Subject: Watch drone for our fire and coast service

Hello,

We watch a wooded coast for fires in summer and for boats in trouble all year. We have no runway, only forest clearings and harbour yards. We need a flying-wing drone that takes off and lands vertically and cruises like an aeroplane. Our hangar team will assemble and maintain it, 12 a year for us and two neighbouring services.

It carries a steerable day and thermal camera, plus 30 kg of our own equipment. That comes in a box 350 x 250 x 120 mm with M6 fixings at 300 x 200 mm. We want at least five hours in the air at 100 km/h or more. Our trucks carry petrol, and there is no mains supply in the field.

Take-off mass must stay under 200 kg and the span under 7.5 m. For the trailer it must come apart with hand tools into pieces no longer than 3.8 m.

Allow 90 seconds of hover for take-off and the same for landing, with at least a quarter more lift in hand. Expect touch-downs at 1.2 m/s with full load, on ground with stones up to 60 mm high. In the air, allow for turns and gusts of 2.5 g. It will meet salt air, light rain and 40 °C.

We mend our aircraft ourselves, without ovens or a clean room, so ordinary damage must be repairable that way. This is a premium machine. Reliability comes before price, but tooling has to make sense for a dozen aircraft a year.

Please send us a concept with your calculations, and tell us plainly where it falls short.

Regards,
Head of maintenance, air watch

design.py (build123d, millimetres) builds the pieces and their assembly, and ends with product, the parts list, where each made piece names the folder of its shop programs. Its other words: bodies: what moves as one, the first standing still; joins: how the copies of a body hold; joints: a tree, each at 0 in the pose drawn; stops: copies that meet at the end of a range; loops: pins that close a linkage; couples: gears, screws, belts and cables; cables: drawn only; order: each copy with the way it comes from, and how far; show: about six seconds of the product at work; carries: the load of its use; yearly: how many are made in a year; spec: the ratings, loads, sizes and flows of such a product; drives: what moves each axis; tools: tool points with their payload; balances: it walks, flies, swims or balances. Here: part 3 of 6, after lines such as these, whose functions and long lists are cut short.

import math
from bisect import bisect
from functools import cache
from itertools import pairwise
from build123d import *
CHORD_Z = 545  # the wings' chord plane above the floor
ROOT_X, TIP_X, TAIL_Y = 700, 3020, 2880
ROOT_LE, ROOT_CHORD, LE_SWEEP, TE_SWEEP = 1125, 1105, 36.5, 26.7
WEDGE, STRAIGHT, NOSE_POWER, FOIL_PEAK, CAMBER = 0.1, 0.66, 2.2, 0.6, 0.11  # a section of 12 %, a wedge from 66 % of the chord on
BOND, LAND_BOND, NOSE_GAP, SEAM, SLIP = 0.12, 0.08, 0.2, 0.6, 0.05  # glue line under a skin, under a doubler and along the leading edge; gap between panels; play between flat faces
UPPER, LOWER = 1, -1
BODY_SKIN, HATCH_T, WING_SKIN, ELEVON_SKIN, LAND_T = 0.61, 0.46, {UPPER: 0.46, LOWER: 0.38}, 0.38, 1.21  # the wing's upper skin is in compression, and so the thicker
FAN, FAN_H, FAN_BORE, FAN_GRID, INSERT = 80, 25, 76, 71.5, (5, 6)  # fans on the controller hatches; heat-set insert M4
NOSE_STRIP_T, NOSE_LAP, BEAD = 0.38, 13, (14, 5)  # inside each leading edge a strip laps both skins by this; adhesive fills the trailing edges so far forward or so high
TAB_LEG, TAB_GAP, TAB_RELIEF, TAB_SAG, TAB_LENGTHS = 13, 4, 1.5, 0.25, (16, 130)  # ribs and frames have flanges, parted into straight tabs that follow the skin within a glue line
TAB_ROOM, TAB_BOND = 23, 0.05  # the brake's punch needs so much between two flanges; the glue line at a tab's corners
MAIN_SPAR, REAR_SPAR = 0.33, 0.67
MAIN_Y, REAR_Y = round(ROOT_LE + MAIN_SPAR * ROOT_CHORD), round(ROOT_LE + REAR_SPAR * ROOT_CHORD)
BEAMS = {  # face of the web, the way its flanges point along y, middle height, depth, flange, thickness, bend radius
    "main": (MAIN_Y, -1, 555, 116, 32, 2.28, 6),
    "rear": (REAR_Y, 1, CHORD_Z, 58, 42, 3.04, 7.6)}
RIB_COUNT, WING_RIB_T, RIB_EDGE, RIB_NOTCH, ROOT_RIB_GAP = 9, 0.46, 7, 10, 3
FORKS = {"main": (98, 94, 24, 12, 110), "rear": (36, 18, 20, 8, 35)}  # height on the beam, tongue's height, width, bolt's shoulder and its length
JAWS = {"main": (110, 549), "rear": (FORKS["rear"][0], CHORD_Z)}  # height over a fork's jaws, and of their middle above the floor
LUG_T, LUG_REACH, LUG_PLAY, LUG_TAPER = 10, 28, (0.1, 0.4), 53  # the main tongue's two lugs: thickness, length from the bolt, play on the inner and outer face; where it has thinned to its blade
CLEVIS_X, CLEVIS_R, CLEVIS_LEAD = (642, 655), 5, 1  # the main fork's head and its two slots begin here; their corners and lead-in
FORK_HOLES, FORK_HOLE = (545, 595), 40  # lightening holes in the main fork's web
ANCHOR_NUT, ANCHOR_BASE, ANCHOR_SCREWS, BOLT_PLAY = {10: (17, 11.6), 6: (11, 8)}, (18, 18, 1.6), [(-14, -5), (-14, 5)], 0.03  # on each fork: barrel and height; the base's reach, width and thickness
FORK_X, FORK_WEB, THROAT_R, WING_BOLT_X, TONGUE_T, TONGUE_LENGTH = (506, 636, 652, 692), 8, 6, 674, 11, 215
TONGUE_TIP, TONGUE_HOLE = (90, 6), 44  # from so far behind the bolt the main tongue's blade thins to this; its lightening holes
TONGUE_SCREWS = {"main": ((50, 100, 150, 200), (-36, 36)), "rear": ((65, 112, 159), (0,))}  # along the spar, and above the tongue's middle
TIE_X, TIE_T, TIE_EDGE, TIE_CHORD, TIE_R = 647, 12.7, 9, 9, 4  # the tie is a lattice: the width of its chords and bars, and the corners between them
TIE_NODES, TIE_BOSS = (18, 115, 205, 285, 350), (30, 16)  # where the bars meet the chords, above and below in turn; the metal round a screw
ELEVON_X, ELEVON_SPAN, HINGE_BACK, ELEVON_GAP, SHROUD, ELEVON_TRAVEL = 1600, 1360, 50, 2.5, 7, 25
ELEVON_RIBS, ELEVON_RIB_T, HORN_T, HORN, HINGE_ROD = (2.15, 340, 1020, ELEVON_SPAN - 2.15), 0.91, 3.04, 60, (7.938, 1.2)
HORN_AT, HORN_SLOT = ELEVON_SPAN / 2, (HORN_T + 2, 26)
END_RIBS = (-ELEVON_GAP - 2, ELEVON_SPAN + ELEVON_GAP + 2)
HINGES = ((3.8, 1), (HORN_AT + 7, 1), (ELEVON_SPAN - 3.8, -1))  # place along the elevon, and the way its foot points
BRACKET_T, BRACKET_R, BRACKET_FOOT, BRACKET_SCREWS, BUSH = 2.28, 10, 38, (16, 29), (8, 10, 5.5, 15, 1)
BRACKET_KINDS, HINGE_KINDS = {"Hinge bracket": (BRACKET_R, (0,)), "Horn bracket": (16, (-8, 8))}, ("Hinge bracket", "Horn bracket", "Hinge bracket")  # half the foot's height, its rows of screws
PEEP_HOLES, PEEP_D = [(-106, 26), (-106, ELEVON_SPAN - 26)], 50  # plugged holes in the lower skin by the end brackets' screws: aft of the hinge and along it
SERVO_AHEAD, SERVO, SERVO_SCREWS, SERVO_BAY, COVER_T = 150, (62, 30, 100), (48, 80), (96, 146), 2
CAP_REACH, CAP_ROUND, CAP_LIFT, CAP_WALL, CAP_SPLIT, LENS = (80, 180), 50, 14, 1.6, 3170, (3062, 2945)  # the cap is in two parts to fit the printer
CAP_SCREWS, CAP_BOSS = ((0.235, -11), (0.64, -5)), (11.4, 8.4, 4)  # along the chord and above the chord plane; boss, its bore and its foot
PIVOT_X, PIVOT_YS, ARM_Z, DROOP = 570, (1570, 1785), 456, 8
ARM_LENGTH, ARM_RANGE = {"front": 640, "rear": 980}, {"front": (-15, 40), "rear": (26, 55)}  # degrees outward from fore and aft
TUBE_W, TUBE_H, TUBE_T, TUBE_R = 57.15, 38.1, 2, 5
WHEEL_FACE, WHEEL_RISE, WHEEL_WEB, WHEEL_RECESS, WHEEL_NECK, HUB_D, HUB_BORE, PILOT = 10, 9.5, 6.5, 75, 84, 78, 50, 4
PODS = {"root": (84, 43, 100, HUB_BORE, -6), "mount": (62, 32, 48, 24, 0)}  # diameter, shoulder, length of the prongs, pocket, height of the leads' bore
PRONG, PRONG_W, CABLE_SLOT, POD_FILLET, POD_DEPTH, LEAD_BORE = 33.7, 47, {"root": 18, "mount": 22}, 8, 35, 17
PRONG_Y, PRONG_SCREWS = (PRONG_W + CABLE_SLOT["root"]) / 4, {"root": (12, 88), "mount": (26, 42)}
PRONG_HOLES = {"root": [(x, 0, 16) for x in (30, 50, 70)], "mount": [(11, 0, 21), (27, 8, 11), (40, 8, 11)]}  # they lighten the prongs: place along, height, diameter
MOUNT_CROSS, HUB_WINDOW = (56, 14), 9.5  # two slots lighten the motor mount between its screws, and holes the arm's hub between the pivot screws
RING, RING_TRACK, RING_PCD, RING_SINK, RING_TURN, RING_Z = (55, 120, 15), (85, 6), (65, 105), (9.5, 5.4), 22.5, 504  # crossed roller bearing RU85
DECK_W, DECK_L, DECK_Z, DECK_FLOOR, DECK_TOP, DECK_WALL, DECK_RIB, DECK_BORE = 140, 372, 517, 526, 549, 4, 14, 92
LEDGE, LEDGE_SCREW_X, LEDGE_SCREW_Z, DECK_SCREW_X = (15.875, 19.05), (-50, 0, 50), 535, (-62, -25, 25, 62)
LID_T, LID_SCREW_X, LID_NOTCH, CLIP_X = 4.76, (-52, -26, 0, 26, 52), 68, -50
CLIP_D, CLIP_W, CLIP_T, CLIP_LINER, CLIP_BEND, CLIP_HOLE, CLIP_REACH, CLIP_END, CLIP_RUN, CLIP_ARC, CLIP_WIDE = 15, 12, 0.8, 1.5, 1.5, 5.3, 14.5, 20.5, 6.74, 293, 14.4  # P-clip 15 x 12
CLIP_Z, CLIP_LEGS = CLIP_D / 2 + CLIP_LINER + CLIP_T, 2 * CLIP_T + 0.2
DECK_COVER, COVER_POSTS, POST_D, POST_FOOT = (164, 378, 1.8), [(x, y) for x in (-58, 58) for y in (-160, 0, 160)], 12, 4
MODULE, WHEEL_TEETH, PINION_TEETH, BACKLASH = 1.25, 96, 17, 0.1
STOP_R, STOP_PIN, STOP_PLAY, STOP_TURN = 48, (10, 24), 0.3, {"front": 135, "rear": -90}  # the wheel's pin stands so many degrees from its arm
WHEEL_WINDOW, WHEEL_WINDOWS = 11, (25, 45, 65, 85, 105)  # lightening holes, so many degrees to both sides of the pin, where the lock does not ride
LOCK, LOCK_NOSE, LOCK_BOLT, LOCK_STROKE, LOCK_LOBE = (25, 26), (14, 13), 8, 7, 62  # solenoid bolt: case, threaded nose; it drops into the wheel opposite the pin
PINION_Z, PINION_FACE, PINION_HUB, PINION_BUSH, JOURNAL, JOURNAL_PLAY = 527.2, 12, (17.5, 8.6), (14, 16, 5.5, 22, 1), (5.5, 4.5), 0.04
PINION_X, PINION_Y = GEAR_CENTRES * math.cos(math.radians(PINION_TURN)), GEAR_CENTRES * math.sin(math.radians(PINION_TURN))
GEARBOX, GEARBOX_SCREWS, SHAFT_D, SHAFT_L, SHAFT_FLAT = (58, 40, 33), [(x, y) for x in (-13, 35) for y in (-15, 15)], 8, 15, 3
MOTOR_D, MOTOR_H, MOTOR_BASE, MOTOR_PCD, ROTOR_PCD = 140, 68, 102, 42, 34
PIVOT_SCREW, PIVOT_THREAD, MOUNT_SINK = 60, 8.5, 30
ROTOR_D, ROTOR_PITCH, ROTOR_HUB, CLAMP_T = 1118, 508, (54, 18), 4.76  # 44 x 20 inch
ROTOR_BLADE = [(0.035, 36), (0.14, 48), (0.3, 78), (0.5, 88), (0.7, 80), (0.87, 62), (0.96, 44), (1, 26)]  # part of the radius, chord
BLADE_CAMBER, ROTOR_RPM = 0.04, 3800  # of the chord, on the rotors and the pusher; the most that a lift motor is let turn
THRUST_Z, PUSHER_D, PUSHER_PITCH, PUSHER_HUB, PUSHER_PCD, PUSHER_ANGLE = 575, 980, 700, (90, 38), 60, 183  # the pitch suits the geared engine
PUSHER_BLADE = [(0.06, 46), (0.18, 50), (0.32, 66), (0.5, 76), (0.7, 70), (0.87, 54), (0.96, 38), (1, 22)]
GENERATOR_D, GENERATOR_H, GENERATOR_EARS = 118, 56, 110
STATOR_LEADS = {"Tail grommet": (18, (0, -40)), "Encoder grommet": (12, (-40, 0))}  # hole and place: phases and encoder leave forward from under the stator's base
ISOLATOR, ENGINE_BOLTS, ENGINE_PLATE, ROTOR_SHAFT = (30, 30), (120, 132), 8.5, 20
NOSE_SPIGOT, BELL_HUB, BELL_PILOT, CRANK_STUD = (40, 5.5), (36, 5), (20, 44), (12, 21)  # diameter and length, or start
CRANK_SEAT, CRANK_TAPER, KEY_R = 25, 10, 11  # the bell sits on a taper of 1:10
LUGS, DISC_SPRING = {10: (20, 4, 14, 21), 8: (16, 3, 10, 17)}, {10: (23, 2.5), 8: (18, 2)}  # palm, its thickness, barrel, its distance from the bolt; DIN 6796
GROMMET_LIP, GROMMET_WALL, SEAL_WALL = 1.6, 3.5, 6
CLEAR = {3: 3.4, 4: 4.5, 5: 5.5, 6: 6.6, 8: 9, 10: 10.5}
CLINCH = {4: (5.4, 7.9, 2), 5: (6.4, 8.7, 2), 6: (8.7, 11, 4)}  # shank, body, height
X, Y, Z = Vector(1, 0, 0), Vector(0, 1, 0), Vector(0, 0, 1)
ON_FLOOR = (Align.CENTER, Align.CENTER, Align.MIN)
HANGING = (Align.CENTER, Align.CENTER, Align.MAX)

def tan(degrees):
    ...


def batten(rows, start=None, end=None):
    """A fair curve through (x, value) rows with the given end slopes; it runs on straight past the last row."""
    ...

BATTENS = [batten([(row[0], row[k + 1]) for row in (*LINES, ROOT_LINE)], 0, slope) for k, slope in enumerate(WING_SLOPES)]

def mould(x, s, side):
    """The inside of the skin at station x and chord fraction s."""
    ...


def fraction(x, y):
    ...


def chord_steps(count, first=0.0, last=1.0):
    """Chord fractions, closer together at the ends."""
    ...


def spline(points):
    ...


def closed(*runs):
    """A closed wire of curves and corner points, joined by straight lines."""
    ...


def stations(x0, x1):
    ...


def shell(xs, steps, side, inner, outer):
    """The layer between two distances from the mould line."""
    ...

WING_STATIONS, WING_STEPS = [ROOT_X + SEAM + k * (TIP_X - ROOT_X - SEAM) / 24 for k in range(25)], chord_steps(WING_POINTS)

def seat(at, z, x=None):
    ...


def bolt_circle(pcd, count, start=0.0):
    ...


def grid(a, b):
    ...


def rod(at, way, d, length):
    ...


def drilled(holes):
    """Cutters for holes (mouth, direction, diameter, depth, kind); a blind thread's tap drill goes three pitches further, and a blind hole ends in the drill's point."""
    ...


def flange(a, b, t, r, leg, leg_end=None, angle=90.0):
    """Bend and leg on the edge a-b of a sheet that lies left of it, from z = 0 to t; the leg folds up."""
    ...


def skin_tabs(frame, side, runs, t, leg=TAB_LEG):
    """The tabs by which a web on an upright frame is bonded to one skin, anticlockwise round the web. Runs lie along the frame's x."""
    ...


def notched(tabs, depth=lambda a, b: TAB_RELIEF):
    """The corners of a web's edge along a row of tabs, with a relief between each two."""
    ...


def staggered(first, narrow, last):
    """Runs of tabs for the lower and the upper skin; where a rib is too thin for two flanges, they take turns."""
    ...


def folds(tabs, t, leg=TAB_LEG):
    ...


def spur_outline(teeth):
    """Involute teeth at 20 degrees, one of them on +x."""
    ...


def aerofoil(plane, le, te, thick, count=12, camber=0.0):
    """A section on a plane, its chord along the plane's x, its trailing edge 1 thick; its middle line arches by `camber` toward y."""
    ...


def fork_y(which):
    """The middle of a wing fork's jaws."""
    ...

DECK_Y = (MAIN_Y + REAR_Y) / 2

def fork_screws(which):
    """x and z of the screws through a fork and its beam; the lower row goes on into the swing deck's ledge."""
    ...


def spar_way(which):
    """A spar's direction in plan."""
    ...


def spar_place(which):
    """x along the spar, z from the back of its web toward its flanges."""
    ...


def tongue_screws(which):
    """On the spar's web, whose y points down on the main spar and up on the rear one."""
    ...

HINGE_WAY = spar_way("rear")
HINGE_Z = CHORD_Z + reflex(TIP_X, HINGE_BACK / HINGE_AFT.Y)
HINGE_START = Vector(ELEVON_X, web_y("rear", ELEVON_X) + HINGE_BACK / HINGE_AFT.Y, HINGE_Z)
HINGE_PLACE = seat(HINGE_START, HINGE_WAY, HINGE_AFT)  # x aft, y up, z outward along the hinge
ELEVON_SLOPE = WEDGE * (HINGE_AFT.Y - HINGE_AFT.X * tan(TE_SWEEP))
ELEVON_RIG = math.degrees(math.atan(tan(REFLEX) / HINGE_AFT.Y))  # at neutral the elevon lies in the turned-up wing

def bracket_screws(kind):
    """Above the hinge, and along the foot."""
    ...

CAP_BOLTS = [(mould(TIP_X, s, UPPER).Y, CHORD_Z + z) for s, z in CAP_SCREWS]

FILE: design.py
SERVO_MIDDLE = HORN_AT + SERVO_BAY[1] / 2 - 24  # along the hinge
SERVO_FACE = HORN_AT + 8
SERVO_BOLTS = [(a - SERVO_AHEAD, SERVO_FACE + SERVO[2] / 2 + b) for a, b in grid(*SERVO_SCREWS)]
COVER_BOLTS = [(a - SERVO_AHEAD, SERVO_MIDDLE + b) for a, b in grid(SERVO_BAY[0] - 14, SERVO_BAY[1] - 14)]
HINGE_PLAN = Plane(origin=(HINGE_START.X, HINGE_START.Y, 0), x_dir=HINGE_WAY, z_dir=Z)  # x along the hinge, y aft


def in_plan(aft, along, z=0.0):
    return HINGE_PLAN.from_local_coords((along, aft, z))


@cache
def servo_bay(grow):
    with BuildSketch(HINGE_PLAN) as outline:
        with Locations((SERVO_MIDDLE, -SERVO_AHEAD)):
            RectangleRounded(SERVO_BAY[1] + 2 * grow, SERVO_BAY[0] + 2 * grow, max(8 + grow, 2))
    return outline.sketch


PEEP_SPOTS = [tuple(in_plan(*at))[:2] for at in PEEP_HOLES]
EDGE_BEADS = {"Body edge bead": (240, ROOT_X - 2), "Wing edge bead": (ROOT_X + 2, 1470), "Tip edge bead": (2730, TIP_X - 2)}  # from and to x


def make_wing_skin(side, hand):
    layer, bay = shell(WING_STATIONS, WING_STEPS, side, 0, WING_SKIN[side]), servo_bay(0)
    with BuildPart() as skin:
        add(layer)
        with BuildSketch(HINGE_PLAN):
            with Locations((ELEVON_SPAN / 2, -SHROUD)):
                Rectangle(ELEVON_SPAN + 2 * ELEVON_GAP, ROOT_CHORD, align=(Align.CENTER, Align.MIN))
            if side == LOWER:
                with Locations((HORN_AT, 0)):
                    Rectangle(10, 70)  # room for the horn
        extrude(amount=2 * CHORD_Z, mode=Mode.SUBTRACT)
        if side == LOWER:
            extrude(bay, 2 * CHORD_Z, dir=Z, mode=Mode.SUBTRACT)
            add([rod((x, y, 0), Z, PEEP_D, CHORD_Z) for x, y in PEEP_SPOTS], mode=Mode.SUBTRACT)
        if hand < 0:
            mirror(about=Plane.YZ, mode=Mode.REPLACE)
    return skin.part


def elevon_height(along):
    """Half the depth of the mould line at the hinge."""
    p = HINGE_START + HINGE_WAY * along
    return WEDGE * (BATTENS[1](p.X) - p.Y)


def elevon_edge(along, side, out, z, short=0.0):
    """One side of the elevon's section: the round nose, and where the flat ends."""
    lean = math.atan(ELEVON_SLOPE)
    r, chord = elevon_height(along) * math.cos(lean) + out, elevon_height(along) / ELEVON_SLOPE - short
    nose = [Vector(r * math.cos(a), side * r * math.sin(a), z) for a in (math.pi - (math.pi / 2 + lean) * k / 6 for k in range(7))]
    return nose, Vector(chord + out * math.sin(lean), side * (short * ELEVON_SLOPE + out * math.cos(lean)), z)


def elevon_layer(side, inner, outer):
    def arcs(points):
        return [Edge.make_three_point_arc(*points[k:k + 3]) for k in range(0, len(points) - 1, 2)]
    sections = []
    for along in (0, ELEVON_SPAN):
        (a, a_end), (b, b_end) = elevon_edge(along, side, inner, along), elevon_edge(along, side, outer, along)
        sections.append(closed(*arcs(a), a_end, b_end, *arcs(b[::-1])))
    return Solid.make_loft(sections, True)


def make_elevon_skin(side, hand):
    """In the elevon's coordinates; the right one is the left one turned over."""
    layer = elevon_layer(side * hand, 0, ELEVON_SKIN)
    with BuildPart() as skin:
        add(layer)
        for (along, way), back in zip(HINGES, (9, 1, 9)):  # room for the hinge brackets, open at both ends
            with Locations(Rot(0, 0, -hand * ELEVON_RIG) * Pos(-4, 0, along + way * (5 - back) / 2)):
                Box(60, 80, 5 + back, align=(Align.MAX, Align.CENTER, Align.CENTER), mode=Mode.SUBTRACT)
        if side == LOWER:
            with Locations((0, 0, HORN_AT)):
                Box(HORN_SLOT[1], 80, HORN_SLOT[0], mode=Mode.SUBTRACT)
    return skin.part


def make_elevon_rib(along, way=1):
    """Its flanges point outboard, or with `way` -1 inboard; its nose leaves room for the strip."""
    t, lean = ELEVON_RIB_T, math.atan(ELEVON_SLOPE)
    nose, _ = elevon_edge(along + TAB_LEG * (way > 0), UPPER, -BOND, 0)
    aft, inward = Vector(math.cos(lean), -math.sin(lean)), Vector(-math.sin(lean), -math.cos(lean))
    run = (nose[-1].Y - 2 * t - 2) / math.sin(lean)

    def at(u, side):
        p = nose[-1] + aft * u + inward * (2 * t)
        return Vector(p.X, side * p.Y)
    below, ((first, last),) = staggered(4, max((nose[-1].Y - TAB_ROOM / 2) / math.sin(lean), 4 + TAB_LEG), run)
    lower, upper, r = [(at(a, LOWER), at(b, LOWER), 90) for a, b in below], (at(last, UPPER), at(first, UPPER), 90), -nose[0].X - 2 * t
    with BuildPart() as rib:
        with BuildSketch():
            add(Face(closed(*notched(lower), at(run, UPPER) - Y * TAB_RELIEF, upper[0] - Y * TAB_RELIEF, *upper[:2], Edge.make_three_point_arc((0, r - 1), (BOND + NOSE_STRIP_T + nose[0].X, 0), (0, 1 - r)))))
            Circle(4.05, mode=Mode.SUBTRACT)
            with Locations((nose[0].X * -2.4, 0)):
                Circle(round(nose[0].X * -0.3), mode=Mode.SUBTRACT)
        extrude(amount=t, dir=Z)
        add(folds([*lower, upper], t))
    return rib.part


def make_elevon_horn():
    """The middle rib; its arm hangs plumb at neutral."""
    (a, a_end), (b, b_end) = (elevon_edge(HORN_AT + HORN_T / 2, side, -BOND, 0, 20) for side in (UPPER, LOWER))
    outline = Face(closed(Edge.make_three_point_arc(a[-1], a[0], b[-1]), b_end, a_end))
    with BuildPart() as horn:
        with BuildSketch():
            add(outline)
            with Locations(Rot(0, 0, -ELEVON_RIG)):
                with Locations((0, -HORN / 2)):
                    SlotCenterToCenter(HORN, 18, rotation=90)
                with Locations((0, -HORN)):
                    Circle(2.6, mode=Mode.SUBTRACT)
            Circle(4.05, mode=Mode.SUBTRACT)
            with Locations((a[0].X * -2.4, 0)):
                Circle(round(a[0].X * -0.4), mode=Mode.SUBTRACT)
        extrude(amount=HORN_T, dir=Z)
    return horn.part


def make_elevon_strip(first, last):
    """Laps both skins inside the nose, and so closes the elevon's torque tube."""
    def section(along):
        radii, turn = [-elevon_edge(along, UPPER, -out, 0)[0][0].X for out in (BOND, BOND + NOSE_STRIP_T)], NOSE_LAP / elevon_height(last)
        return closed(*(Edge.make_three_point_arc(*((-r * math.cos(k * turn), way * r * math.sin(k * turn), along) for k in (-1, 0, 1))) for r, way in zip(radii, (1, -1))))
    with BuildPart() as strip:
        add(Solid.make_loft([section(first), section(last)], True))
    return strip.part


def make_elevon_bead():
    """The adhesive inside its trailing edge."""
    sections = [closed(*(elevon_edge(along, side, -BOND / 2, along, BEAD[0] * part)[1] for part, side in ((1, UPPER), (0.25, UPPER), (0.25, LOWER), (1, LOWER)))) for along in (0, ELEVON_SPAN)]
    with BuildPart() as bead:
        add(Solid.make_loft(sections, True))
    return bead.part


CLOSING_FRAMES = [Plane(HINGE_PLACE * seat((0, 0, along), Z * way, X * way)) for along, way in zip(END_RIBS, (-1, 1))]  # their flanges point away from the elevon


def make_closing_rib(k, hand):
    """Closes the wing's tail beside the elevon."""
    frame, way, t, h = CLOSING_FRAMES[k], (-1, 1)[k], WING_RIB_T, elevon_height(END_RIBS[k])
    fore, aft = 2 * t + SLIP - HINGE_BACK, h / ELEVON_SLOPE - 36
    runs = staggered(fore + 5, (h - TAB_ROOM / 2) / ELEVON_SLOPE, aft)
    lower, upper = (skin_tabs(frame, side, [(way * a, way * b) for a, b in row], t) for side, row in zip((LOWER, UPPER), runs))
    high, low = (mould(frame.origin.X, REAR_SPAR, side).Z - HINGE_Z - side * RIB_NOTCH for side in (UPPER, LOWER))
    end = (Vector(way * fore, high), Vector(way * fore, low))[::way]
    rows, tail = [notched(lower), notched(upper)][::way], max(notched(lower), key=lambda p: way * p.X)
    with BuildPart() as rib:
        with BuildSketch():
            add(Face(closed(*rows[0], tail + Y * TAB_GAP, *rows[1], end[0] + Y * (2 * way), end[1] - Y * (2 * way))))
            for x in (-0.4 * HINGE_BACK, 0.15 * aft):
                with Locations((way * x, x * tan(ELEVON_RIG))):
                    Circle(round(h - x * ELEVON_SLOPE) - RIB_EDGE, mode=Mode.SUBTRACT)
        extrude(amount=t)
        add(folds([*lower, *upper, (*end, 90)], t))
        if hand < 0:
            mirror(about=Plane.XZ, mode=Mode.REPLACE)
    return rib.part


def make_hinge_rod():
    with BuildPart() as hinge_rod:
        Cylinder(HINGE_ROD[0] / 2, ELEVON_SPAN, align=ON_FLOOR)
        Cylinder(HINGE_ROD[0] / 2 - HINGE_ROD[1], ELEVON_SPAN, align=ON_FLOOR, mode=Mode.SUBTRACT)
    return hinge_rod.part


def make_hinge_bracket(kind):
    root, (half, _) = 2 * BRACKET_T - HINGE_BACK, BRACKET_KINDS[kind]
    with BuildPart() as bracket:
        with BuildSketch():
            Circle(BRACKET_R)
            Rectangle(-root, 2 * BRACKET_R, align=(Align.MAX, Align.CENTER))
            if half > BRACKET_R:
                Polygon((root, half), (root, -half), (0.8 * root, -half), (root / 2, -BRACKET_R), (root / 2, BRACKET_R), (0.8 * root, half), align=None)
            Circle(BUSH[1] / 2, mode=Mode.SUBTRACT)
        extrude(amount=BRACKET_T)
        add(flange((root, half), (root, -half), BRACKET_T, BRACKET_T, BRACKET_FOOT - 2 * BRACKET_T))
        add([rod((-HINGE_BACK, y, z), X, CLINCH[4][0], BRACKET_T) for y, z in bracket_screws(kind)], mode=Mode.SUBTRACT)
    return bracket.part


def bay_layer(inner, outer):
    return shell([2150, 2480], chord_steps(12, 0.3, REAR_SPAR), LOWER, inner, outer)


def cover_seat(aft, along):
    """The height at which a cover screw's head bears."""
    p = in_plan(aft, along)
    return round(mould(p.X, fraction(p.X, p.Y), LOWER).Z + 0.4, 1)

def make_servo_frame(hand):
    layer, rebate = bay_layer(-10, -BOND), bay_layer(-COVER_T - 0.1, 2)
    outside, opening, inside = servo_bay(8), servo_bay(0), servo_bay(-12)
    with BuildPart() as frame:
        add(layer)
        extrude(outside, CHORD_Z, dir=Z, mode=Mode.INTERSECT)
        extrude(inside, CHORD_Z, dir=Z, mode=Mode.SUBTRACT)
        with BuildPart(mode=Mode.SUBTRACT):
            add(rebate)
            extrude(opening, CHORD_Z, dir=Z, mode=Mode.INTERSECT)
        add([rod(in_plan(*p), Z, 4, CHORD_Z) for p in COVER_BOLTS], mode=Mode.SUBTRACT)  # heat-set inserts M3
        if hand < 0:
            mirror(about=Plane.YZ, mode=Mode.REPLACE)
    return frame.part


SERVO_SEAT = HINGE_Z - SERVO[1] / 2


def make_servo_cover(hand):
    """Carries the servo on four posts; the arm comes out through a slot."""
    layer, outline = bay_layer(-COVER_T, WING_SKIN[LOWER]), servo_bay(-0.3)
    with BuildPart() as cover:
        add(layer)
        extrude(outline, CHORD_Z, dir=Z, mode=Mode.INTERSECT)
        add([rod(in_plan(*p, cover_seat(*p) + 0.6), Z, 14, SERVO_SEAT - cover_seat(*p) - 0.6) for p in SERVO_BOLTS])
        add([rod(in_plan(*p), Z, CLEAR[4], CHORD_Z) for p in SERVO_BOLTS], mode=Mode.SUBTRACT)
        add([rod(in_plan(*p), Z, 8, SERVO_SEAT - 6) for p in SERVO_BOLTS], mode=Mode.SUBTRACT)
        add([rod(in_plan(*p), Z, CLEAR[3], CHORD_Z) for p in COVER_BOLTS], mode=Mode.SUBTRACT)
        add([rod(in_plan(*p), Z, 6.5, cover_seat(*p)) for p in COVER_BOLTS], mode=Mode.SUBTRACT)
        with BuildSketch(HINGE_PLAN):
            with Locations((HORN_AT, -SERVO_AHEAD)):
                SlotOverall(66, 8, rotation=90)
        extrude(amount=CHORD_Z, mode=Mode.SUBTRACT)
        if hand < 0:
            mirror(about=Plane.YZ, mode=Mode.REPLACE)
    return cover.part


@cache
def cap_form(wall):
    """The wing tip, raked and a little turned up at its trailing edge, or the room inside its wall."""
    sections, steps = [], chord_steps(14, *((0.006, 0.93) if wall else (0, 1)))
    for part in (0, 0.15, 0.3, 0.45, 0.6, 0.74, 0.86, 0.95, 1)[:-1 if wall else None]:
        xs = [TIP_X + (-1 if wall and not part else SLIP) + reach * part for reach in CAP_REACH]
        le, te = Vector(xs[0], BATTENS[0](xs[0]) - 0.6 + 10 * part ** 6), Vector(xs[1], BATTENS[1](xs[1]) - CAP_ROUND * part ** 5)
        full, points = math.sqrt(1 - 0.96 * part ** 3), []
        for side, s in [(LOWER, s) for s in steps[:0:-1]] + [(UPPER, s) for s in steps]:
            top, bottom = (mould(xs[0], s, k).Z for k in (UPPER, LOWER))
            half = ((top - bottom) / 2 * full + WING_SKIN[UPPER]) * (s > steps[0])
            inward = wall * (1 + (part ** 3 + (1 - s) ** 8) / 2)  # more where the face is steep
            points.append(le + (te - le) * s + Z * ((top + bottom) / 2 + CAP_LIFT * (part * s) ** 2 + side * max(half - inward, half / 4)))
        sections.append(closed(spline(points)))
    return Solid.make_loft(sections)


def make_tip_cap(part, hand):
    """The nose or tail of the tip cap, or the lens at its corner. It is the satellite receiver's window, and comes off by two screws from below its rim."""
    (boss, bore, foot), outside = CAP_BOSS, cap_form(0)
    inside = cap_form(CAP_WALL).cut(*(rod((TIP_X - 2, *at), X, boss, 2 * CAP_REACH[1]) for at in CAP_BOLTS))
    with BuildPart() as cap:
        add(outside)
        add(inside, mode=Mode.SUBTRACT)
        add([rod((TIP_X + start, *at), X, d, 2 * CAP_REACH[1]) for at in CAP_BOLTS for start, d in ((-2, CLEAR[4]), (foot, bore))], mode=Mode.SUBTRACT)
        split(bisect_by=Plane(origin=(0, CAP_SPLIT + SLIP * (part == "tail"), 0), z_dir=Y), keep=Keep.TOP if part == "tail" else Keep.BOTTOM)
        if part != "tail":
            play = SLIP * (part == "lens")
            with Locations((LENS[0] + play, LENS[1] - play, CHORD_Z)):
                Box(200, 200, 200, align=(Align.MIN, Align.MAX, Align.CENTER), mode=Mode.INTERSECT if part == "lens" else Mode.SUBTRACT)
        if hand < 0:
            mirror(about=Plane.YZ, mode=Mode.REPLACE)
    return cap.part


def fork_place(which, hand):
    """The fork lies on its beam's web; z points away from the web, y up."""
    y, way, z, *_, t, _ = BEAMS[which]
    return seat((hand * WING_BOLT_X, y + way * t, z), Y * way, X * -way)


def fork_holes(which, hand):
    way = -BEAMS[which][1] * hand
    return [((way * (x - WING_BOLT_X), z - BEAMS[which][2], FORK_WEB), -Z, CLEAR[6], FORK_WEB, "") for x, z in fork_screws(which)]


def jaw_holes(which, hand):
    """The bolt's ground shoulder passes all the jaws, and its thread runs into the anchor nut that is screwed on top."""
    (_, tongue, width, bolt, _), (height, middle), way = FORKS[which], JAWS[which], -BEAMS[which][1] * hand
    top = middle + height / 2 - BEAMS[which][2]
    return [((0, top - height, width / 2), Y, bolt + BOLT_PLAY, height, "ream")] + [((way * x, top, width / 2 + y), -Y, 3, (height - tongue) / 2, "tap") for x, y in ANCHOR_SCREWS]


def tie_screws(which, hand):
    """The holes by which a fork is screwed to its tie."""
    height, _, width, *_ = FORKS[which]
    return [((-BEAMS[which][1] * hand * (TIE_X - WING_BOLT_X), side * (height / 2 - TIE_EDGE), width), -Z, CLEAR[6], width, "") for side in (-1, 1)]


LUG_PITCH = FORKS["main"][1] - LUG_T


def make_wing_fork(which, hand):
    """The main fork is two clevises, one above the other. The wing's bending crosses it as a push in the upper lug and a pull in the lower, each on the bolt in double shear.
    The lift bears on the block between them; the lugs never touch the outer prongs, so nothing levers. The rear fork takes shear only."""
    (height, tongue, width, *_), (jaws, middle) = FORKS[which], JAWS[which]
    way, middle = -BEAMS[which][1] * hand, middle - BEAMS[which][2]
    inner, step, throat, outer, head, slot = (way * (x - WING_BOLT_X) for x in FORK_X + CLEVIS_X)
    with BuildPart() as fork:
        with BuildSketch() as outline:
            with Locations(((inner + outer) / 2, 0)):
                RectangleRounded(abs(outer - inner), height, 4)
            if which == "main":
                with Locations(((head + outer) / 2, middle)):
                    RectangleRounded(abs(outer - head), jaws, 4)
                fillet(outline.vertices().sort_by_distance((head, -height / 2))[0], CLEVIS_R)
                with Locations([(slot + way * 40, middle + side * (LUG_PITCH + LUG_PLAY[1] - LUG_PLAY[0]) / 2) for side in (-1, 1)]):
                    RectangleRounded(80, LUG_T + sum(LUG_PLAY), CLEVIS_R, mode=Mode.SUBTRACT)
                chamfer(outline.vertices().group_by(Axis.X)[-1 if way > 0 else 0].sort_by(Axis.Y)[1:-1], CLEVIS_LEAD)
                with Locations([(way * (x - WING_BOLT_X), 0) for x in FORK_HOLES]):
                    Circle(FORK_HOLE / 2, mode=Mode.SUBTRACT)
            else:
                with Locations((throat + way * 40, 0)):
                    RectangleRounded(80, tongue + 0.2, THROAT_R, mode=Mode.SUBTRACT)
        extrude(amount=width)
        with Locations((step - way * 100, 0, FORK_WEB)):
            Box(200, 2 * height, width, align=ON_FLOOR, mode=Mode.SUBTRACT)
        add(drilled(fork_holes(which, hand) + jaw_holes(which, hand) + tie_screws(which, hand)), mode=Mode.SUBTRACT)
    return fork.part


TIE_ENDS = [(y + way * (t - SLIP), z, FORKS[which][0] / 2, way) for which, (y, way, z, *_, t, _) in BEAMS.items()]  # y, z, half the height, the way it faces
TIE_HOLES = [((y, z + side * (half - TIE_EDGE), TIE_T / 2), X * -way, 6, 22, "blind tap") for y, z, half, way in TIE_ENDS for side in (-1, 1)]


def rounded(face, r):
    """The same opening with round corners."""
    return Face(face.outer_wire().offset_2d(-r).offset_2d(r))


def make_fork_tie():
    """A swept spar twists its fork; the tie turns that twist into a pair of forces on the two beams."""
    (y0, z0, half0, _), (y1, z1, half1, _) = TIE_ENDS

    def edge(along, side, inside=0.0):
        part = along / (y1 - y0)
        return Vector(y0 + along, z0 + (z1 - z0) * part + side * (half0 + (half1 - half0) * part - inside))
    nodes = [edge(along, (-1) ** k, TIE_CHORD / 2) for k, along in enumerate(TIE_NODES)]
    with BuildSketch() as windows:
        Polygon(edge(TIE_CHORD, 1, TIE_CHORD), edge(TIE_CHORD, -1, TIE_CHORD), edge(TIE_NODES[-1], -1, TIE_CHORD), edge(TIE_NODES[-1], 1, TIE_CHORD), align=None)
        with Locations([(y0, z0 + side * half0) for side in (-1, 1)]):
            Rectangle(2 * TIE_BOSS[0], 2 * TIE_BOSS[1], mode=Mode.SUBTRACT)
        for a, b in pairwise(nodes):
            with Locations((a + b) / 2):
                Rectangle((b - a).length, TIE_CHORD, math.degrees(math.atan2((b - a).Y, (b - a).X)), mode=Mode.SUBTRACT)
    with BuildPart() as tie:
        with BuildSketch():
            Polygon(edge(0, 1), edge(0, -1), edge(y1 - y0, -1), edge(y1 - y0, 1), align=None)
            add([rounded(window, TIE_R) for window in windows.faces()], mode=Mode.SUBTRACT)
        extrude(amount=TIE_T)
        add(drilled(TIE_HOLES), mode=Mode.SUBTRACT)
    return tie.part


def tongue_place(which):
    """On the wing bolt's axis, x along the spar."""
    return seat((WING_BOLT_X, fork_y(which), JAWS[which][1]), Z, spar_way(which))


def tongue_holes(which):
    frame, (_, tongue, _, bolt, _) = Plane(tongue_place(which).inverse() * spar_place(which)), FORKS[which]
    return [((0, 0, tongue / 2), -Z, bolt + BOLT_PLAY, tongue, "ream")] + [(frame.from_local_coords((u, v, 0)), -frame.z_dir, 6, TONGUE_T, "tap") for u, v in tongue_screws(which)]


SPAR_ON_TONGUE = Plane(tongue_place("main")).to_local_coords(spar_place("main").position)
TONGUE_EYE = TONGUE_T - SPAR_ON_TONGUE.Y
TONGUE_HOLES = [(SPAR_ON_TONGUE.X + (a + b) / 2, 0) for a, b in pairwise(TONGUE_SCREWS["main"][0])]


def lug_gap():
    """Between the main tongue's lugs, as seen from the side."""
    with BuildSketch() as gap:
        RectangleRounded(2 * LUG_REACH, LUG_PITCH - LUG_T, THROAT_R)
    return gap.face()


def make_main_tongue():
    """A deep blade, bonded and screwed to the spar's web, that ends in an upper and a lower lug."""
    end, face, gap = SPAR_ON_TONGUE.X + TONGUE_LENGTH, SPAR_ON_TONGUE.Y, lug_gap()
    corners = [(0, -TONGUE_EYE), (TONGUE_TIP[0], -TONGUE_EYE), (end, face - TONGUE_TIP[1]), (end, face), (LUG_TAPER, face), (LUG_REACH, TONGUE_EYE), (0, TONGUE_EYE)]
    with BuildPart() as tongue:
        with BuildSketch() as plan:
            Polygon(*corners, align=None)
            fillet([plan.vertices().sort_by_distance(corner)[0] for corner in corners[4:6]], 16)
            Circle(TONGUE_EYE)
        extrude(amount=FORKS["main"][1] / 2, both=True)
        with BuildSketch(Plane.XZ):
            add(gap)
            with Locations(TONGUE_HOLES):
                Circle(TONGUE_HOLE / 2)
        extrude(amount=TONGUE_EYE + 1, both=True, mode=Mode.SUBTRACT)
        add(drilled(tongue_holes("main")), mode=Mode.SUBTRACT)
    return tongue.part


def make_rear_tongue():
    """Goes into the fork, and turns through the sweep to lie on the spar's web."""
    square = Pos(tongue_place("rear").position)
    frame, (_, tongue, width, *_) = Plane(square.inverse() * spar_place("rear")), FORKS["rear"]
    way, half = BEAMS["rear"][1], width / 2 - 1
    face, back = ([frame.from_local_coords((u, 0, w)) for u in (0, TONGUE_LENGTH)] for w in (0, -TONGUE_T))
    knee = face[0] + frame.x_dir * ((-way * half - face[0].Y) / frame.x_dir.Y)
    heel = frame.from_local_coords((TONGUE_SCREWS["rear"][0][0] - 12, 0, -TONGUE_T))
    corners = [(-15, -way * half), (knee.X, knee.Y), (face[1].X, face[1].Y), (back[1].X, back[1].Y), (heel.X, heel.Y), (ROOT_X - WING_BOLT_X + 6, way * half), (-15, way * half)]
    with BuildPart() as part:
        with BuildSketch(Plane(tongue_place("rear").inverse() * square)) as plan:
            Polygon(*corners[::-way][::-1], align=None)
            fillet([plan.vertices().sort_by_distance(corners[k])[0] for k in (1, 4, 5)], 12)
            fillet([plan.vertices().sort_by_distance(corners[k])[0] for k in (0, 6)], 4)
        extrude(amount=tongue / 2, both=True)
        add(drilled(tongue_holes("rear")), mode=Mode.SUBTRACT)
    return part.part


# ================================================================ Arms
DECK_H, DECK_T, RING_TOP, LID_TOP = DECK_TOP - DECK_Z, DECK_FLOOR - DECK_Z, RING_Z + RING[2], DECK_TOP + LID_T
DECK_PIVOTS = [(0, y - DECK_Y) for y in PIVOT_YS]
DECK_SHAFTS = [(-PINION_X, y - math.copysign(PINION_Y, y)) for _, y in DECK_PIVOTS]
LEDGE_Y = (REAR_Y - MAIN_Y - LEDGE[0]) / 2 - SLIP
DECK_STEP, DECK_SCREWS = LEDGE_Y - LEDGE[0] / 2 - 1, [(x, side * LEDGE_Y) for side in (-1, 1) for x in DECK_SCREW_X]
RING_BOLTS, PIVOT_BOLTS = (bolt_circle(pcd, 8, RING_TURN) for pcd in RING_PCD[::-1])
DECK_HOLES = {
    "bearings": [((x + a, y + b, 0), Z, 5, DECK_T, "tap") for x, y in DECK_PIVOTS for a, b in RING_BOLTS],
    "lid": [((x, 0, DECK_H), -Z, 5, 11, "blind tap") for x in LID_SCREW_X],
    "cover": [((x, y, 0), Z, 4, DECK_T + 1.5, "tap" if y else "blind tap") for x, y in COVER_POSTS],
    "ledges": [((x, y, 0), Z, CLEAR[6], DECK_T, "") for x, y in DECK_SCREWS],
    "bushes": [((x, y, 0), Z, BUSH[1], DECK_T, "") for x, y in DECK_SHAFTS]}
LEDGE_HOLES = ([((x, 0, 0), Z, 6, LEDGE[1], "tap") for x in DECK_SCREW_X]
               + [((x, -LEDGE[0] / 2, LEDGE_SCREW_Z - DECK_FLOOR), Y, 6, LEDGE[0], "tap") for x in LEDGE_SCREW_X])


def make_deck_ledge():
    with BuildPart() as ledge:
        Box(DECK_W, *LEDGE, align=ON_FLOOR)
        add(drilled(LEDGE_HOLES), mode=Mode.SUBTRACT)
    return ledge.part


def deck_pockets():
    """The rooms for the gears, open toward the deck's ends."""
    length = DECK_L / 2 - DECK_RIB / 2
    return [Pos(0, side * (DECK_RIB + length) / 2) * RectangleRounded(DECK_W - 2 * DECK_WALL, length, 8, mode=Mode.PRIVATE).face() for side in (-1, 1)]


def make_swing_deck():
    """Holds both pivots of one side with their drives; it is screwed under the ledges, and drops out through the belly. The other side's is turned half round."""
    pockets = deck_pockets()
    with BuildPart() as deck:
        Box(DECK_W, DECK_L, DECK_T, align=ON_FLOOR)
        Box(DECK_W, 2 * DECK_STEP, DECK_H, align=ON_FLOOR)
        with BuildSketch(Plane.XY.offset(DECK_T)):
            add(pockets)
        extrude(amount=DECK_H, mode=Mode.SUBTRACT)
        with BuildSketch():
            with Locations(DECK_PIVOTS):
                Circle(DECK_BORE / 2)
            with GridLocations(0, 56, 1, 2):
                RectangleRounded(DECK_W - 56, 28, 10)
        extrude(amount=DECK_H, mode=Mode.SUBTRACT)
        with Locations(DECK_PIVOTS):
            Cylinder(RING[1] / 2 + 0.02, RING_TOP - DECK_Z, align=ON_FLOOR, mode=Mode.SUBTRACT)  # pilot of the bearing's outer ring
        add(drilled(sum(DECK_HOLES.values(), [])), mode=Mode.SUBTRACT)
    return deck.part


def heading(station, hand, angle):
    """An arm's direction in plan, from +x."""
    return hand * angle - 90 if station == "front" else 90 - hand * angle


LOCK_SPOTS = [(x + a, y + b) for (x, y), (station, (_, out)) in zip(DECK_PIVOTS, ARM_RANGE.items()) for a, b in bolt_circle(2 * STOP_R, 1, heading(station, 1, out) + STOP_TURN[station] + 180)]
CLIP_SCREWS = [(CLIP_X, y - math.copysign(CLIP_REACH, y)) for _, y in DECK_PIVOTS]


def make_deck_lid():
    """Carries both gear motors and both locks of one side; the ends of its slots stop the arms. The other side's is turned over."""
    short = math.degrees((STOP_PLAY - SLIP) / STOP_R)
    with BuildPart() as lid:
        with BuildSketch():
            RectangleRounded(DECK_W, PIVOT_YS[1] - PIVOT_YS[0], 6)
            with Locations(DECK_PIVOTS):
                Circle(LOCK_LOBE)
                Circle(LID_NOTCH / 2, mode=Mode.SUBTRACT)
            with Locations(LOCK_SPOTS):
                Circle(LOCK_NOSE[0] / 2 + 0.1, mode=Mode.SUBTRACT)
            for pivot, (station, ends) in zip(DECK_PIVOTS, ARM_RANGE.items()):
                first, last = sorted(heading(station, 1, end) + STOP_TURN[station] for end in ends)
                path = Pos(*pivot) * Edge.make_circle(STOP_R, start_angle=first + short, end_angle=last - short)
                SlotArc(path, STOP_PIN[0] + 2 * STOP_PLAY, mode=Mode.SUBTRACT)
            with Locations(DECK_SHAFTS):
                Circle(PINION_BUSH[1] / 2, mode=Mode.SUBTRACT)
                with Locations(GEARBOX_SCREWS):
                    Circle(CLEAR[4] / 2, mode=Mode.SUBTRACT)
            with Locations([(x, 0) for x in LID_SCREW_X]):
                Circle(CLEAR[5] / 2, mode=Mode.SUBTRACT)
            with Locations(CLIP_SCREWS):
                Circle(CLINCH[5][0] / 2, mode=Mode.SUBTRACT)
            with GridLocations(0, 44, 1, 2):
                SlotOverall(DECK_W - 28, 22, mode=Mode.SUBTRACT)
        extrude(amount=LID_T)
    return lid.part


def make_deck_cover(hand):
    """Lies on the skin round the deck's opening, and is screwed to the deck by six posts."""
    xs, steps, face = stations(475, 675), chord_steps(20, 0.3, 0.8), BODY_SKIN + SLIP
    layer, below = shell(xs, steps, LOWER, face, face + DECK_COVER[2]), shell(xs, steps, LOWER, face + 0.8, 12)
    posts = [Vector(PIVOT_X + x, DECK_Y + y, 0) for x, y in COVER_POSTS]
    with BuildPart() as cover:
        add([rod(p + Z * (z := mould(p.X, fraction(p.X, p.Y), LOWER).Z - 6), Z, POST_D, DECK_Z - z) for p in posts])
        add(below, mode=Mode.SUBTRACT)
        add(layer)
        with BuildSketch():
            with Locations((PIVOT_X, DECK_Y)):
                RectangleRounded(*DECK_COVER[:2], 8)
            for y, d in zip(PIVOT_YS, (HUB_D, RING[1])):
                with Locations((PIVOT_X, y)):
                    Circle(d / 2 + 1.5, mode=Mode.SUBTRACT)
        extrude(amount=CHORD_Z, mode=Mode.INTERSECT)
        add([rod(p, Z, CLEAR[4], CHORD_Z) for p in posts], mode=Mode.SUBTRACT)
        add([rod(p, Z, 8.4, DECK_Z - POST_FOOT) for p in posts], mode=Mode.SUBTRACT)
        if hand < 0:
            mirror(about=Plane.YZ, mode=Mode.REPLACE)
    return cover.part


PILOT_D = RING[0] - 0.04
WHEEL_HOLES = [((x, y, WHEEL_WEB), -Z, CLEAR[5], WHEEL_WEB, "") for x, y in PIVOT_BOLTS] + [
    ((STOP_R, 0, WHEEL_RISE + WHEEL_FACE), -Z, STOP_PIN[0] - 0.03, WHEEL_FACE, "ream"), ((-STOP_R, 0, WHEEL_RISE + WHEEL_FACE), -Z, LOCK_BOLT + 0.5, WHEEL_FACE, "")] + [
    ((x, side * y, WHEEL_RISE + WHEEL_FACE), -Z, WHEEL_WINDOW, WHEEL_FACE, "") for turn in WHEEL_WINDOWS for x, y in bolt_circle(2 * STOP_R, 1, turn) for side in (-1, 1)]


def make_swing_wheel():
    with BuildPart() as wheel:
        with BuildSketch(Plane.XY.offset(WHEEL_RISE)):
            add(spur_outline(WHEEL_TEETH))
        extrude(amount=WHEEL_FACE)
        add([rod(Z, Z, WHEEL_NECK, WHEEL_RISE - 1), rod((0, 0, 0), Z, HUB_D, 1)])  # it bears on the inner ring alone
        Cylinder(PILOT_D / 2, PILOT, align=HANGING)
        chamfer(wheel.edges().sort_by(Axis.Z)[0], 0.5)
        with Locations((0, 0, WHEEL_WEB)):
            Cylinder(WHEEL_RECESS / 2, WHEEL_RISE + WHEEL_FACE, align=ON_FLOOR, mode=Mode.SUBTRACT)
        Cylinder(HUB_BORE / 2, 4 * WHEEL_WEB, mode=Mode.SUBTRACT)
        add(drilled(WHEEL_HOLES), mode=Mode.SUBTRACT)
    return wheel.part


PINION_SCREW_Z, PINION_TOP = PINION_FACE + PINION_HUB[1] / 2, PINION_FACE + PINION_HUB[1] + JOURNAL[1]
JOURNAL_DS = [bush[0] - JOURNAL_PLAY for bush in (BUSH, PINION_BUSH)]
PINION_HOLES = [((PINION_HUB[0] / 2, 0, PINION_SCREW_Z), -X, 4, PINION_HUB[0] / 2 - 2, "tap")]


def make_swing_pinion():
    """Runs in a bush at each end, so that the gear motor's shaft takes torque alone."""
    with BuildPart() as pinion:
        with BuildSketch():
            add(spur_outline(PINION_TEETH))
        extrude(amount=PINION_FACE)
        Cylinder(PINION_HUB[0] / 2, PINION_FACE + PINION_HUB[1], align=ON_FLOOR)
        Cylinder(JOURNAL_DS[0] / 2, JOURNAL[0], align=HANGING)
        Cylinder(JOURNAL_DS[1] / 2, PINION_TOP, align=ON_FLOOR)
        ends = pinion.edges().sort_by(Axis.Z)
        chamfer([ends[0], ends[-1]], 0.4)
        add(rod(Z * PINION_TOP, -Z, SHAFT_D, SHAFT_L), mode=Mode.SUBTRACT)
        add(drilled(PINION_HOLES), mode=Mode.SUBTRACT)
    return pinion.part


ARM_FRAME = Pos(0, 0, ARM_Z) * Rot(0, DROOP, 0)  # in a pivot's coordinates: x out along the tube
ROOT_TOP = Plane(ARM_FRAME * Pos(0, 0, TUBE_H / 2))
HUB_FOOT = Plane(Pos(0, 0, -RING_Z) * ROOT_TOP.location)
HUB_LENGTH = RING_Z - ROOT_TOP.origin.Z + HUB_D / 2 * tan(DROOP) + 1
HUB_HOLES = [((x, y, 0), -Z, d, HUB_LENGTH, "") for d, spots in ((CLEAR[5], PIVOT_BOLTS), (HUB_WINDOW, bolt_circle(RING_PCD[0], 8, RING_TURN + 180 / 8))) for x, y in spots]
PIVOT_SEAT = RING_Z + PIVOT_THREAD - PIVOT_SCREW


def make_arm_hub():
    """Reaches from the bearing down through the cover; its foot gives the arm its droop."""
    with BuildPart() as hub:
        Cylinder(HUB_D / 2, HUB_LENGTH, align=HANGING)
        Cylinder(PILOT_D / 2, PILOT, align=ON_FLOOR)
        chamfer(hub.edges().sort_by(Axis.Z)[-1], 0.5)
        Cylinder(HUB_BORE / 2, 4 * HUB_LENGTH, mode=Mode.SUBTRACT)
        add(drilled(HUB_HOLES), mode=Mode.SUBTRACT)
        split(bisect_by=HUB_FOOT, keep=Keep.TOP)
    return hub.part


def prong_screws(which):
    return [(PODS[which][1] + x, side * PRONG_Y) for x in PRONG_SCREWS[which] for side in (-1, 1)]


def arm_end_holes(which):
    _, shoulder, *_, lead_z = PODS[which]
    holes = [((x, y, -PRONG / 2), Z, 5, 14, "blind tap") for x, y in prong_screws(which)]
    if which == "root":
        to_arm, height = Plane(ARM_FRAME), TUBE_H / math.cos(math.radians(DROOP))
        for x, y in PIVOT_BOLTS:
            mouth = Vector(x, y, ARM_Z - height / 2 - x * tan(DROOP))
            at, way = to_arm.to_local_coords(mouth), to_arm.to_local_coords(mouth + Z) - to_arm.to_local_coords(mouth)
            holes += [(at, way, RING_SINK[0], PIVOT_SEAT - mouth.Z, ""), (at, way, CLEAR[5], height + 1, "")]
    else:
        holes += [((x, y, TUBE_H / 2), -Z, CLEAR[6], TUBE_H, "") for x, y in bolt_circle(MOTOR_PCD, 4, 45)]
    holes += [((shoulder + x, -PRONG_W / 2, z), Y, d, PRONG_W, "") for x, z, d in PRONG_HOLES[which]]
    return holes + [((shoulder + CABLE_SLOT[which] / 2, 0, lead_z), -X, LEAD_BORE, shoulder + CABLE_SLOT[which] / 2, "")]


def mount_slots():
    """Over the motor."""
    return [SlotOverall(*MOUNT_CROSS, rotation=turn, mode=Mode.PRIVATE).face() for turn in (0, 90)]


def make_arm_end(which):
    """The arm's root or its motor mount: a round pod with two prongs that are bonded and screwed into the tube, the motor's leads between them."""
    (d, shoulder, prong, pocket, _), up = PODS[which], 1 if which == "root" else -1
    with BuildPart() as end:
        with BuildSketch() as plan:
            Circle(d / 2)
            Rectangle(shoulder + prong, PRONG_W, align=(Align.MIN, Align.CENTER))
            fillet(plan.vertices().group_by(Axis.X)[0], POD_FILLET)
            with Locations((shoulder + prong + 2, 0)):
                SlotOverall(2 * prong, CABLE_SLOT[which], mode=Mode.SUBTRACT)
            chamfer(plan.vertices().group_by(Axis.X)[-1], 1)
        extrude(amount=TUBE_H / 2, both=True)
        with Locations([(shoulder, 0, side * (PRONG / 2 + 5)) for side in (-1, 1)]):
            Box(2 * prong, d, 10, align=(Align.MIN, Align.CENTER, Align.CENTER), mode=Mode.SUBTRACT)
        add(rod(Z * (up * TUBE_H / 2), Z * -up, pocket, POD_DEPTH), mode=Mode.SUBTRACT)
        if which == "mount":
            add([rod((x, y, TUBE_H / 2), -Z, 11, MOUNT_SINK) for x, y in bolt_circle(MOTOR_PCD, 4, 45)], mode=Mode.SUBTRACT)
            with BuildSketch(Plane.XY.offset(-TUBE_H / 2)):
                add(mount_slots())
            extrude(amount=POD_DEPTH, mode=Mode.SUBTRACT)
        add(drilled(arm_end_holes(which)), mode=Mode.SUBTRACT)
    return end.part

def tube_holes(station):
    return ([((x, y, -TUBE_H / 2), Z, CLEAR[5], TUBE_T + 1, "") for x, y in prong_screws("root")]
            + [((ARM_LENGTH[station] - x, y, -TUBE_H / 2), Z, CLEAR[5], TUBE_T + 1, "") for x, y in prong_screws("mount")])


def make_arm_tube(station):
    with BuildPart() as tube:
        with BuildSketch(Plane.YZ.offset(PODS["root"][1])):
            RectangleRounded(TUBE_W, TUBE_H, TUBE_R)
            RectangleRounded(TUBE_W - 2 * TUBE_T, TUBE_H - 2 * TUBE_T, TUBE_R - TUBE_T, mode=Mode.SUBTRACT)
        extrude(amount=ARM_LENGTH[station] - PODS["root"][1] - PODS["mount"][1])
        add(drilled(tube_holes(station)), mode=Mode.SUBTRACT)
    return tube.part


CLAMPS = {"rotor": (ROTOR_HUB[0] - 4, ROTOR_PCD, 4, 5), "pusher": (PUSHER_HUB[0] - 8, PUSHER_PCD, 6, 6)}  # diameter, bolt circle, bolts, thread


def make_clamp_plate(which):
    d, pcd, count, thread = CLAMPS[which]
    with BuildPart() as plate:
        with BuildSketch():
            Circle(d / 2)
            Circle(pcd / 4 if which == "rotor" else BELL_PILOT[0] / 2 + 0.2, mode=Mode.SUBTRACT)
            with Locations(bolt_circle(pcd, count)):
                Circle(CLEAR[thread] / 2, mode=Mode.SUBTRACT)
        extrude(amount=CLAMP_T)
    return plate.part


# ================================================================ Bought units
def make_outer_ring():
    """Of the crossed roller bearing RU85; the V is the rollers' track."""
    p, h, c = RING_TRACK[0] / 2 + 0.25, RING_TRACK[1] * 0.707, RING[2] / 2
    with BuildPart() as ring:
        with BuildSketch(Plane.XZ):
            Polygon((p, 0), (RING[1] / 2, 0), (RING[1] / 2, RING[2]), (p, RING[2]), (p, c + h), (p + h, c), (p, c - h), align=None)
        revolve(axis=Axis.Z)
        chamfer(ring.edges().filter_by(GeomType.CIRCLE).group_by(SortBy.RADIUS)[-1], RING[2] * 0.05)
        with Locations((0, 0, RING[2])):
            with PolarLocations(RING_PCD[1] / 2, 8):
                CounterBoreHole(CLEAR[5] / 2, RING_SINK[0] / 2, RING_SINK[1])
    return ring.part


def make_inner_ring():
    """Tapped M5 through; the rollers are drawn as one ridge on it."""
    p, h, c = RING_TRACK[0] / 2, RING_TRACK[1] * 0.707, RING[2] / 2
    with BuildPart() as ring:
        with BuildSketch(Plane.XZ):
            Polygon((RING[0] / 2, 0), (p - 0.25, 0), (p - 0.25, c - h), (p, c - h), (p + h, c), (p, c + h), (p - 0.25, c + h), (p - 0.25, RING[2]), (RING[0] / 2, RING[2]), align=None)
        revolve(axis=Axis.Z)
        chamfer(ring.edges().filter_by(GeomType.CIRCLE).group_by(SortBy.RADIUS)[0], RING[2] * 0.05)
        with PolarLocations(RING_PCD[0] / 2, 8):
            Cylinder(5 / 2, 2 * RING[2], mode=Mode.SUBTRACT)
    return ring.part


def make_gear_motor():
    length, width, height = GEARBOX
    with BuildPart() as motor:
        with BuildSketch():
            with Locations((11, 0)):
                RectangleRounded(length, width, 3)
        extrude(amount=height)
        Cylinder(6.5, 1, align=HANGING)
        add([rod((length - 19, 0, height / 2), X, 31.5, 53), rod((length + 34, 0, height / 2), X, 28, 14)])  # motor and encoder
        add([rod(-Z, Z, SHAFT_D + 0.1, 21)] + [rod((x, y, 0), Z, 4, 6) for x, y in GEARBOX_SCREWS], mode=Mode.SUBTRACT)
    return motor.part


def make_gear_motor_shaft():
    with BuildPart() as shaft:
        add(rod((0, 0, -SHAFT_L), Z, SHAFT_D - 0.02, SHAFT_L + 19.9))
        with Locations((SHAFT_FLAT, 0, -3)):
            Box(SHAFT_D, SHAFT_D, SHAFT_L, align=(Align.MIN, Align.CENTER, Align.MAX), mode=Mode.SUBTRACT)
    return shaft.part


LOCK_REACH = LID_TOP - RING_TOP - WHEEL_RISE - WHEEL_FACE - 0.2


def make_lock():
    """A spring pushes its bolt out and the coil draws it back; a switch inside closes when the bolt is home."""
    with BuildPart() as lock:
        Cylinder(LOCK[0] / 2, LOCK[1], align=ON_FLOOR)
        Cylinder(LOCK_NOSE[0] / 2, LOCK_NOSE[1], align=HANGING)
        add(rod(Z * -LOCK_NOSE[1], Z, LOCK_BOLT + 0.06, LOCK_NOSE[1] + 2), mode=Mode.SUBTRACT)
        add(rod(Z * 2, Z, LOCK_BOLT + 4.1, LOCK_STROKE + 8.1), mode=Mode.SUBTRACT)
    return lock.part


def make_lock_bolt():
    """As it rides on the wheel's face."""
    with BuildPart() as bolt:
        add([rod(Z * -LOCK_REACH, Z, LOCK_BOLT, LOCK_REACH + LOCK_STROKE + 3), rod(Z * (LOCK_STROKE + 2.05), Z, LOCK_BOLT + 4, 8)])
        chamfer(bolt.edges().sort_by(Axis.Z)[0], 1)
    return bolt.part


def make_fan():
    """It blows toward +z; frame and rotor are drawn as one"""
    with BuildPart() as fan:
        with BuildSketch():
            RectangleRounded(FAN, FAN, 4)
            Circle(FAN_BORE / 2, mode=Mode.SUBTRACT)
            Circle(FAN / 4)
            with Locations(grid(FAN_GRID, FAN_GRID)):
                Circle(CLEAR[4] / 2, mode=Mode.SUBTRACT)
        extrude(amount=FAN_H)
        with PolarLocations(0.36 * FAN, 7):
            with Locations((0, 0, FAN_H / 2)):
                Box(0.26 * FAN, 1.5, FAN_H - 12, rotation=(35, 0, 0))
    return fan.part


def make_lug(thread):
    """A tubular lug bent at a right angle: its palm lies on z = 0, its barrel stands on +y."""
    width, t, barrel, reach = LUGS[thread]
    with BuildPart() as lug:
        with BuildSketch():
            Circle(width / 2)
            Rectangle(barrel + 2, reach + barrel / 2 + 1, align=(Align.CENTER, Align.MIN))
            Circle(CLEAR[thread] / 2, mode=Mode.SUBTRACT)
        extrude(amount=t)
        add(rod((0, reach, t), Z, barrel, 2 * barrel))
    return lug.part


def make_clip_band():
    """Of a P-clip: the bundle runs along y above x = 0, the screw is at +x."""
    r, b, upper = CLIP_Z - CLIP_T / 2, CLIP_BEND + CLIP_T / 2, CLIP_LEGS - CLIP_T / 2
    fall = math.degrees(math.asin((CLIP_Z - upper - b) / (r + b)))
    x = (r + b) * math.cos(math.radians(fall))
    with BuildPart() as band:
        with BuildLine(Plane.XZ) as path:
            Line((CLIP_END, CLIP_T / 2), (0, CLIP_T / 2))
            CenterArc((0, CLIP_Z), r, -90, -270 - fall)
            CenterArc((x, upper + b), b, 180 - fall, 90 + fall)
            Line((x, upper), (CLIP_END, upper))
        with BuildSketch(Plane(origin=(CLIP_END, 0, CLIP_T / 2), x_dir=Y, z_dir=-X)):
            Rectangle(CLIP_W, CLIP_T)
        sweep(path=path.line)
        with Locations((CLIP_REACH, 0)):
            Cylinder(CLIP_HOLE / 2, 10, mode=Mode.SUBTRACT)
        fillet(band.edges().filter_by(Axis.Z).group_by(Axis.X)[-1], 0.4 * CLIP_W)
    return band.part


def make_clip_liner():
    with BuildPart() as liner:
        with BuildSketch(Plane.YZ) as channel:  # it grips the band's edges
            with Locations((0, (CLIP_T + CLIP_LINER - 0.8) / 2)):
                Rectangle(CLIP_WIDE, CLIP_T + CLIP_LINER + 0.8)
            with Locations((0, CLIP_T / 2)):
                Rectangle(CLIP_W + 0.1, CLIP_T + 0.1, mode=Mode.SUBTRACT)
            with Locations((0, -0.5)):
                Rectangle(CLIP_W - 4, 1.2, mode=Mode.SUBTRACT)
        extrude(amount=CLIP_RUN)
        revolve(channel.sketch, axis=Axis((0, 0, CLIP_Z), Y), revolution_arc=CLIP_ARC)
        split(bisect_by=Plane.XY)
    return liner.part


def make_stator(d, height, ears=0):
    """An outrunner's fixed part: base, bearing tube and 18 wound teeth."""
    with BuildPart() as stator:
        Cylinder(d / 2 - 5 if ears else MOTOR_BASE / 2, 8, align=ON_FLOOR)
        if ears:
            with BuildSketch():
                for turn in (45, -45):
                    SlotCenterToCenter(ears * math.sqrt(2), 22, rotation=turn)
                with Locations(grid(ears, ears)):
                    Circle(CLEAR[6] / 2, mode=Mode.SUBTRACT)
            extrude(amount=5)
        Cylinder(0.3 * d, height - 9, align=ON_FLOOR)
        with BuildSketch(Plane.XY.offset(12)):
            with PolarLocations(0.4 * d - 4, 18):
                RectangleRounded(0.2 * d - 4, d / 13, 1.5)
        extrude(amount=height - 21)
        if ears:
            add([rod((0, 0, 0), Z, NOSE_SPIGOT[0] + 0.04, NOSE_SPIGOT[1] - 1), rod((0, 0, 0), Z, BELL_HUB[0] + 0.1, height)], mode=Mode.SUBTRACT)
            add([rod((x, -z, 0), Z, hole + 4, GROMMET_LIP + 0.4) for hole, (x, z) in STATOR_LEADS.values()], mode=Mode.SUBTRACT)  # the leads' outlets
        else:
            add([rod(Z * 3.9, Z, ROTOR_SHAFT + 0.06, height)] + [rod((x, y, 0), Z, 6, 13) for x, y in bolt_circle(MOTOR_PCD, 4, 45)], mode=Mode.SUBTRACT)
    return stator.part


KEY_Z, CRANK_STEP = GENERATOR_H / 2, GENERATOR_H - 10  # behind the tail plate


def crank_taper(end, play=0.0):
    length = end - BELL_HUB[1]
    return Solid.make_cone((CRANK_SEAT + play) / 2, (CRANK_SEAT + play - length / CRANK_TAPER) / 2, length, Plane.XY.offset(BELL_HUB[1]))


def make_bell(d, height, pcd, count, thread, keyed=False):
    """An outrunner's turning part: magnet ring, vented cap, shaft and propeller seat. The generator's has a keyed taper bore for the propeller shaft instead."""
    with BuildPart() as bell:
        add(rod((0, 0, 9), Z, d, height - 9))
        chamfer(bell.edges().sort_by(Axis.Z)[-1], 3)
        add(rod((0, 0, 9), Z, d - 10, height - 17), mode=Mode.SUBTRACT)
        add([rod((x, y, height - 9), Z, 9, 10) for x, y in bolt_circle(d - 22, 12, 15)], mode=Mode.SUBTRACT)
        if keyed:
            add([rod(Z * BELL_HUB[1], Z, BELL_HUB[0], height - 1 - BELL_HUB[1]), rod(Z * height, Z, *BELL_PILOT)])
            add([crank_taper(CRANK_STEP + 1, 0.01), rod((0, 0, 0), Z, CRANK_STUD[0] + 0.2, height + BELL_PILOT[1])], mode=Mode.SUBTRACT)
            Box(KEY_R + 3.3, 6.04, CRANK_STEP, align=(Align.MIN, Align.CENTER, Align.MIN), mode=Mode.SUBTRACT)
        else:
            add([rod(Z * 4, Z, ROTOR_SHAFT, height - 5), rod((0, 0, height - 1), Z, 12, 9)])
        add([rod((x, y, height), -Z, thread, 8) for x, y in bolt_circle(pcd, count)], mode=Mode.SUBTRACT)
    return bell.part


def make_propeller(d, pitch, blade, hub, count, pcd, bolts, thread, spin, pilot=12):
    """It blows toward +z when it turns about z with the sign of spin."""
    chord, sections = batten(blade), []
    for part in (blade[0][0], 0.1, 0.17, 0.25, 0.35, 0.47, 0.6, 0.72, 0.83, 0.91, 0.96, 1):
        r, c, grown = part * d / 2, chord(part), min((part - blade[0][0]) / 0.2, 1)
        twist = math.atan(pitch / (2 * math.pi * max(r, d / 8))) * (0.25 + 0.75 * grown)
        plane = Plane(origin=(r, 0, hub[1] / 2), x_dir=(0, -spin * math.cos(twist), math.sin(twist)), z_dir=X)
        sections.append(aerofoil(plane, -0.45 * c, 0.55 * c, max(0.62 * hub[1] * (1 - part) ** 1.3, 2.5), 8, spin * BLADE_CAMBER * c * grown))
    one = Solid.make_loft(sections)
    with BuildPart() as propeller:
        Cylinder(hub[0] / 2, hub[1], align=ON_FLOOR)
        with PolarLocations(0, count):
            add(one)
        add([rod((0, 0, -1), Z, pilot + 0.1, hub[1] + 2)] + [rod((x, y, -1), Z, CLEAR[thread], hub[1] + 2) for x, y in bolt_circle(pcd, bolts)], mode=Mode.SUBTRACT)
    return propeller.part


def make_lift_rotor(spin):
    return make_propeller(ROTOR_D, ROTOR_PITCH, ROTOR_BLADE, ROTOR_HUB, 2, *CLAMPS["rotor"][1:], spin)


def make_pusher():
    return make_propeller(PUSHER_D, PUSHER_PITCH, PUSHER_BLADE, PUSHER_HUB, 3, *CLAMPS["pusher"][1:], 1, BELL_PILOT[0])
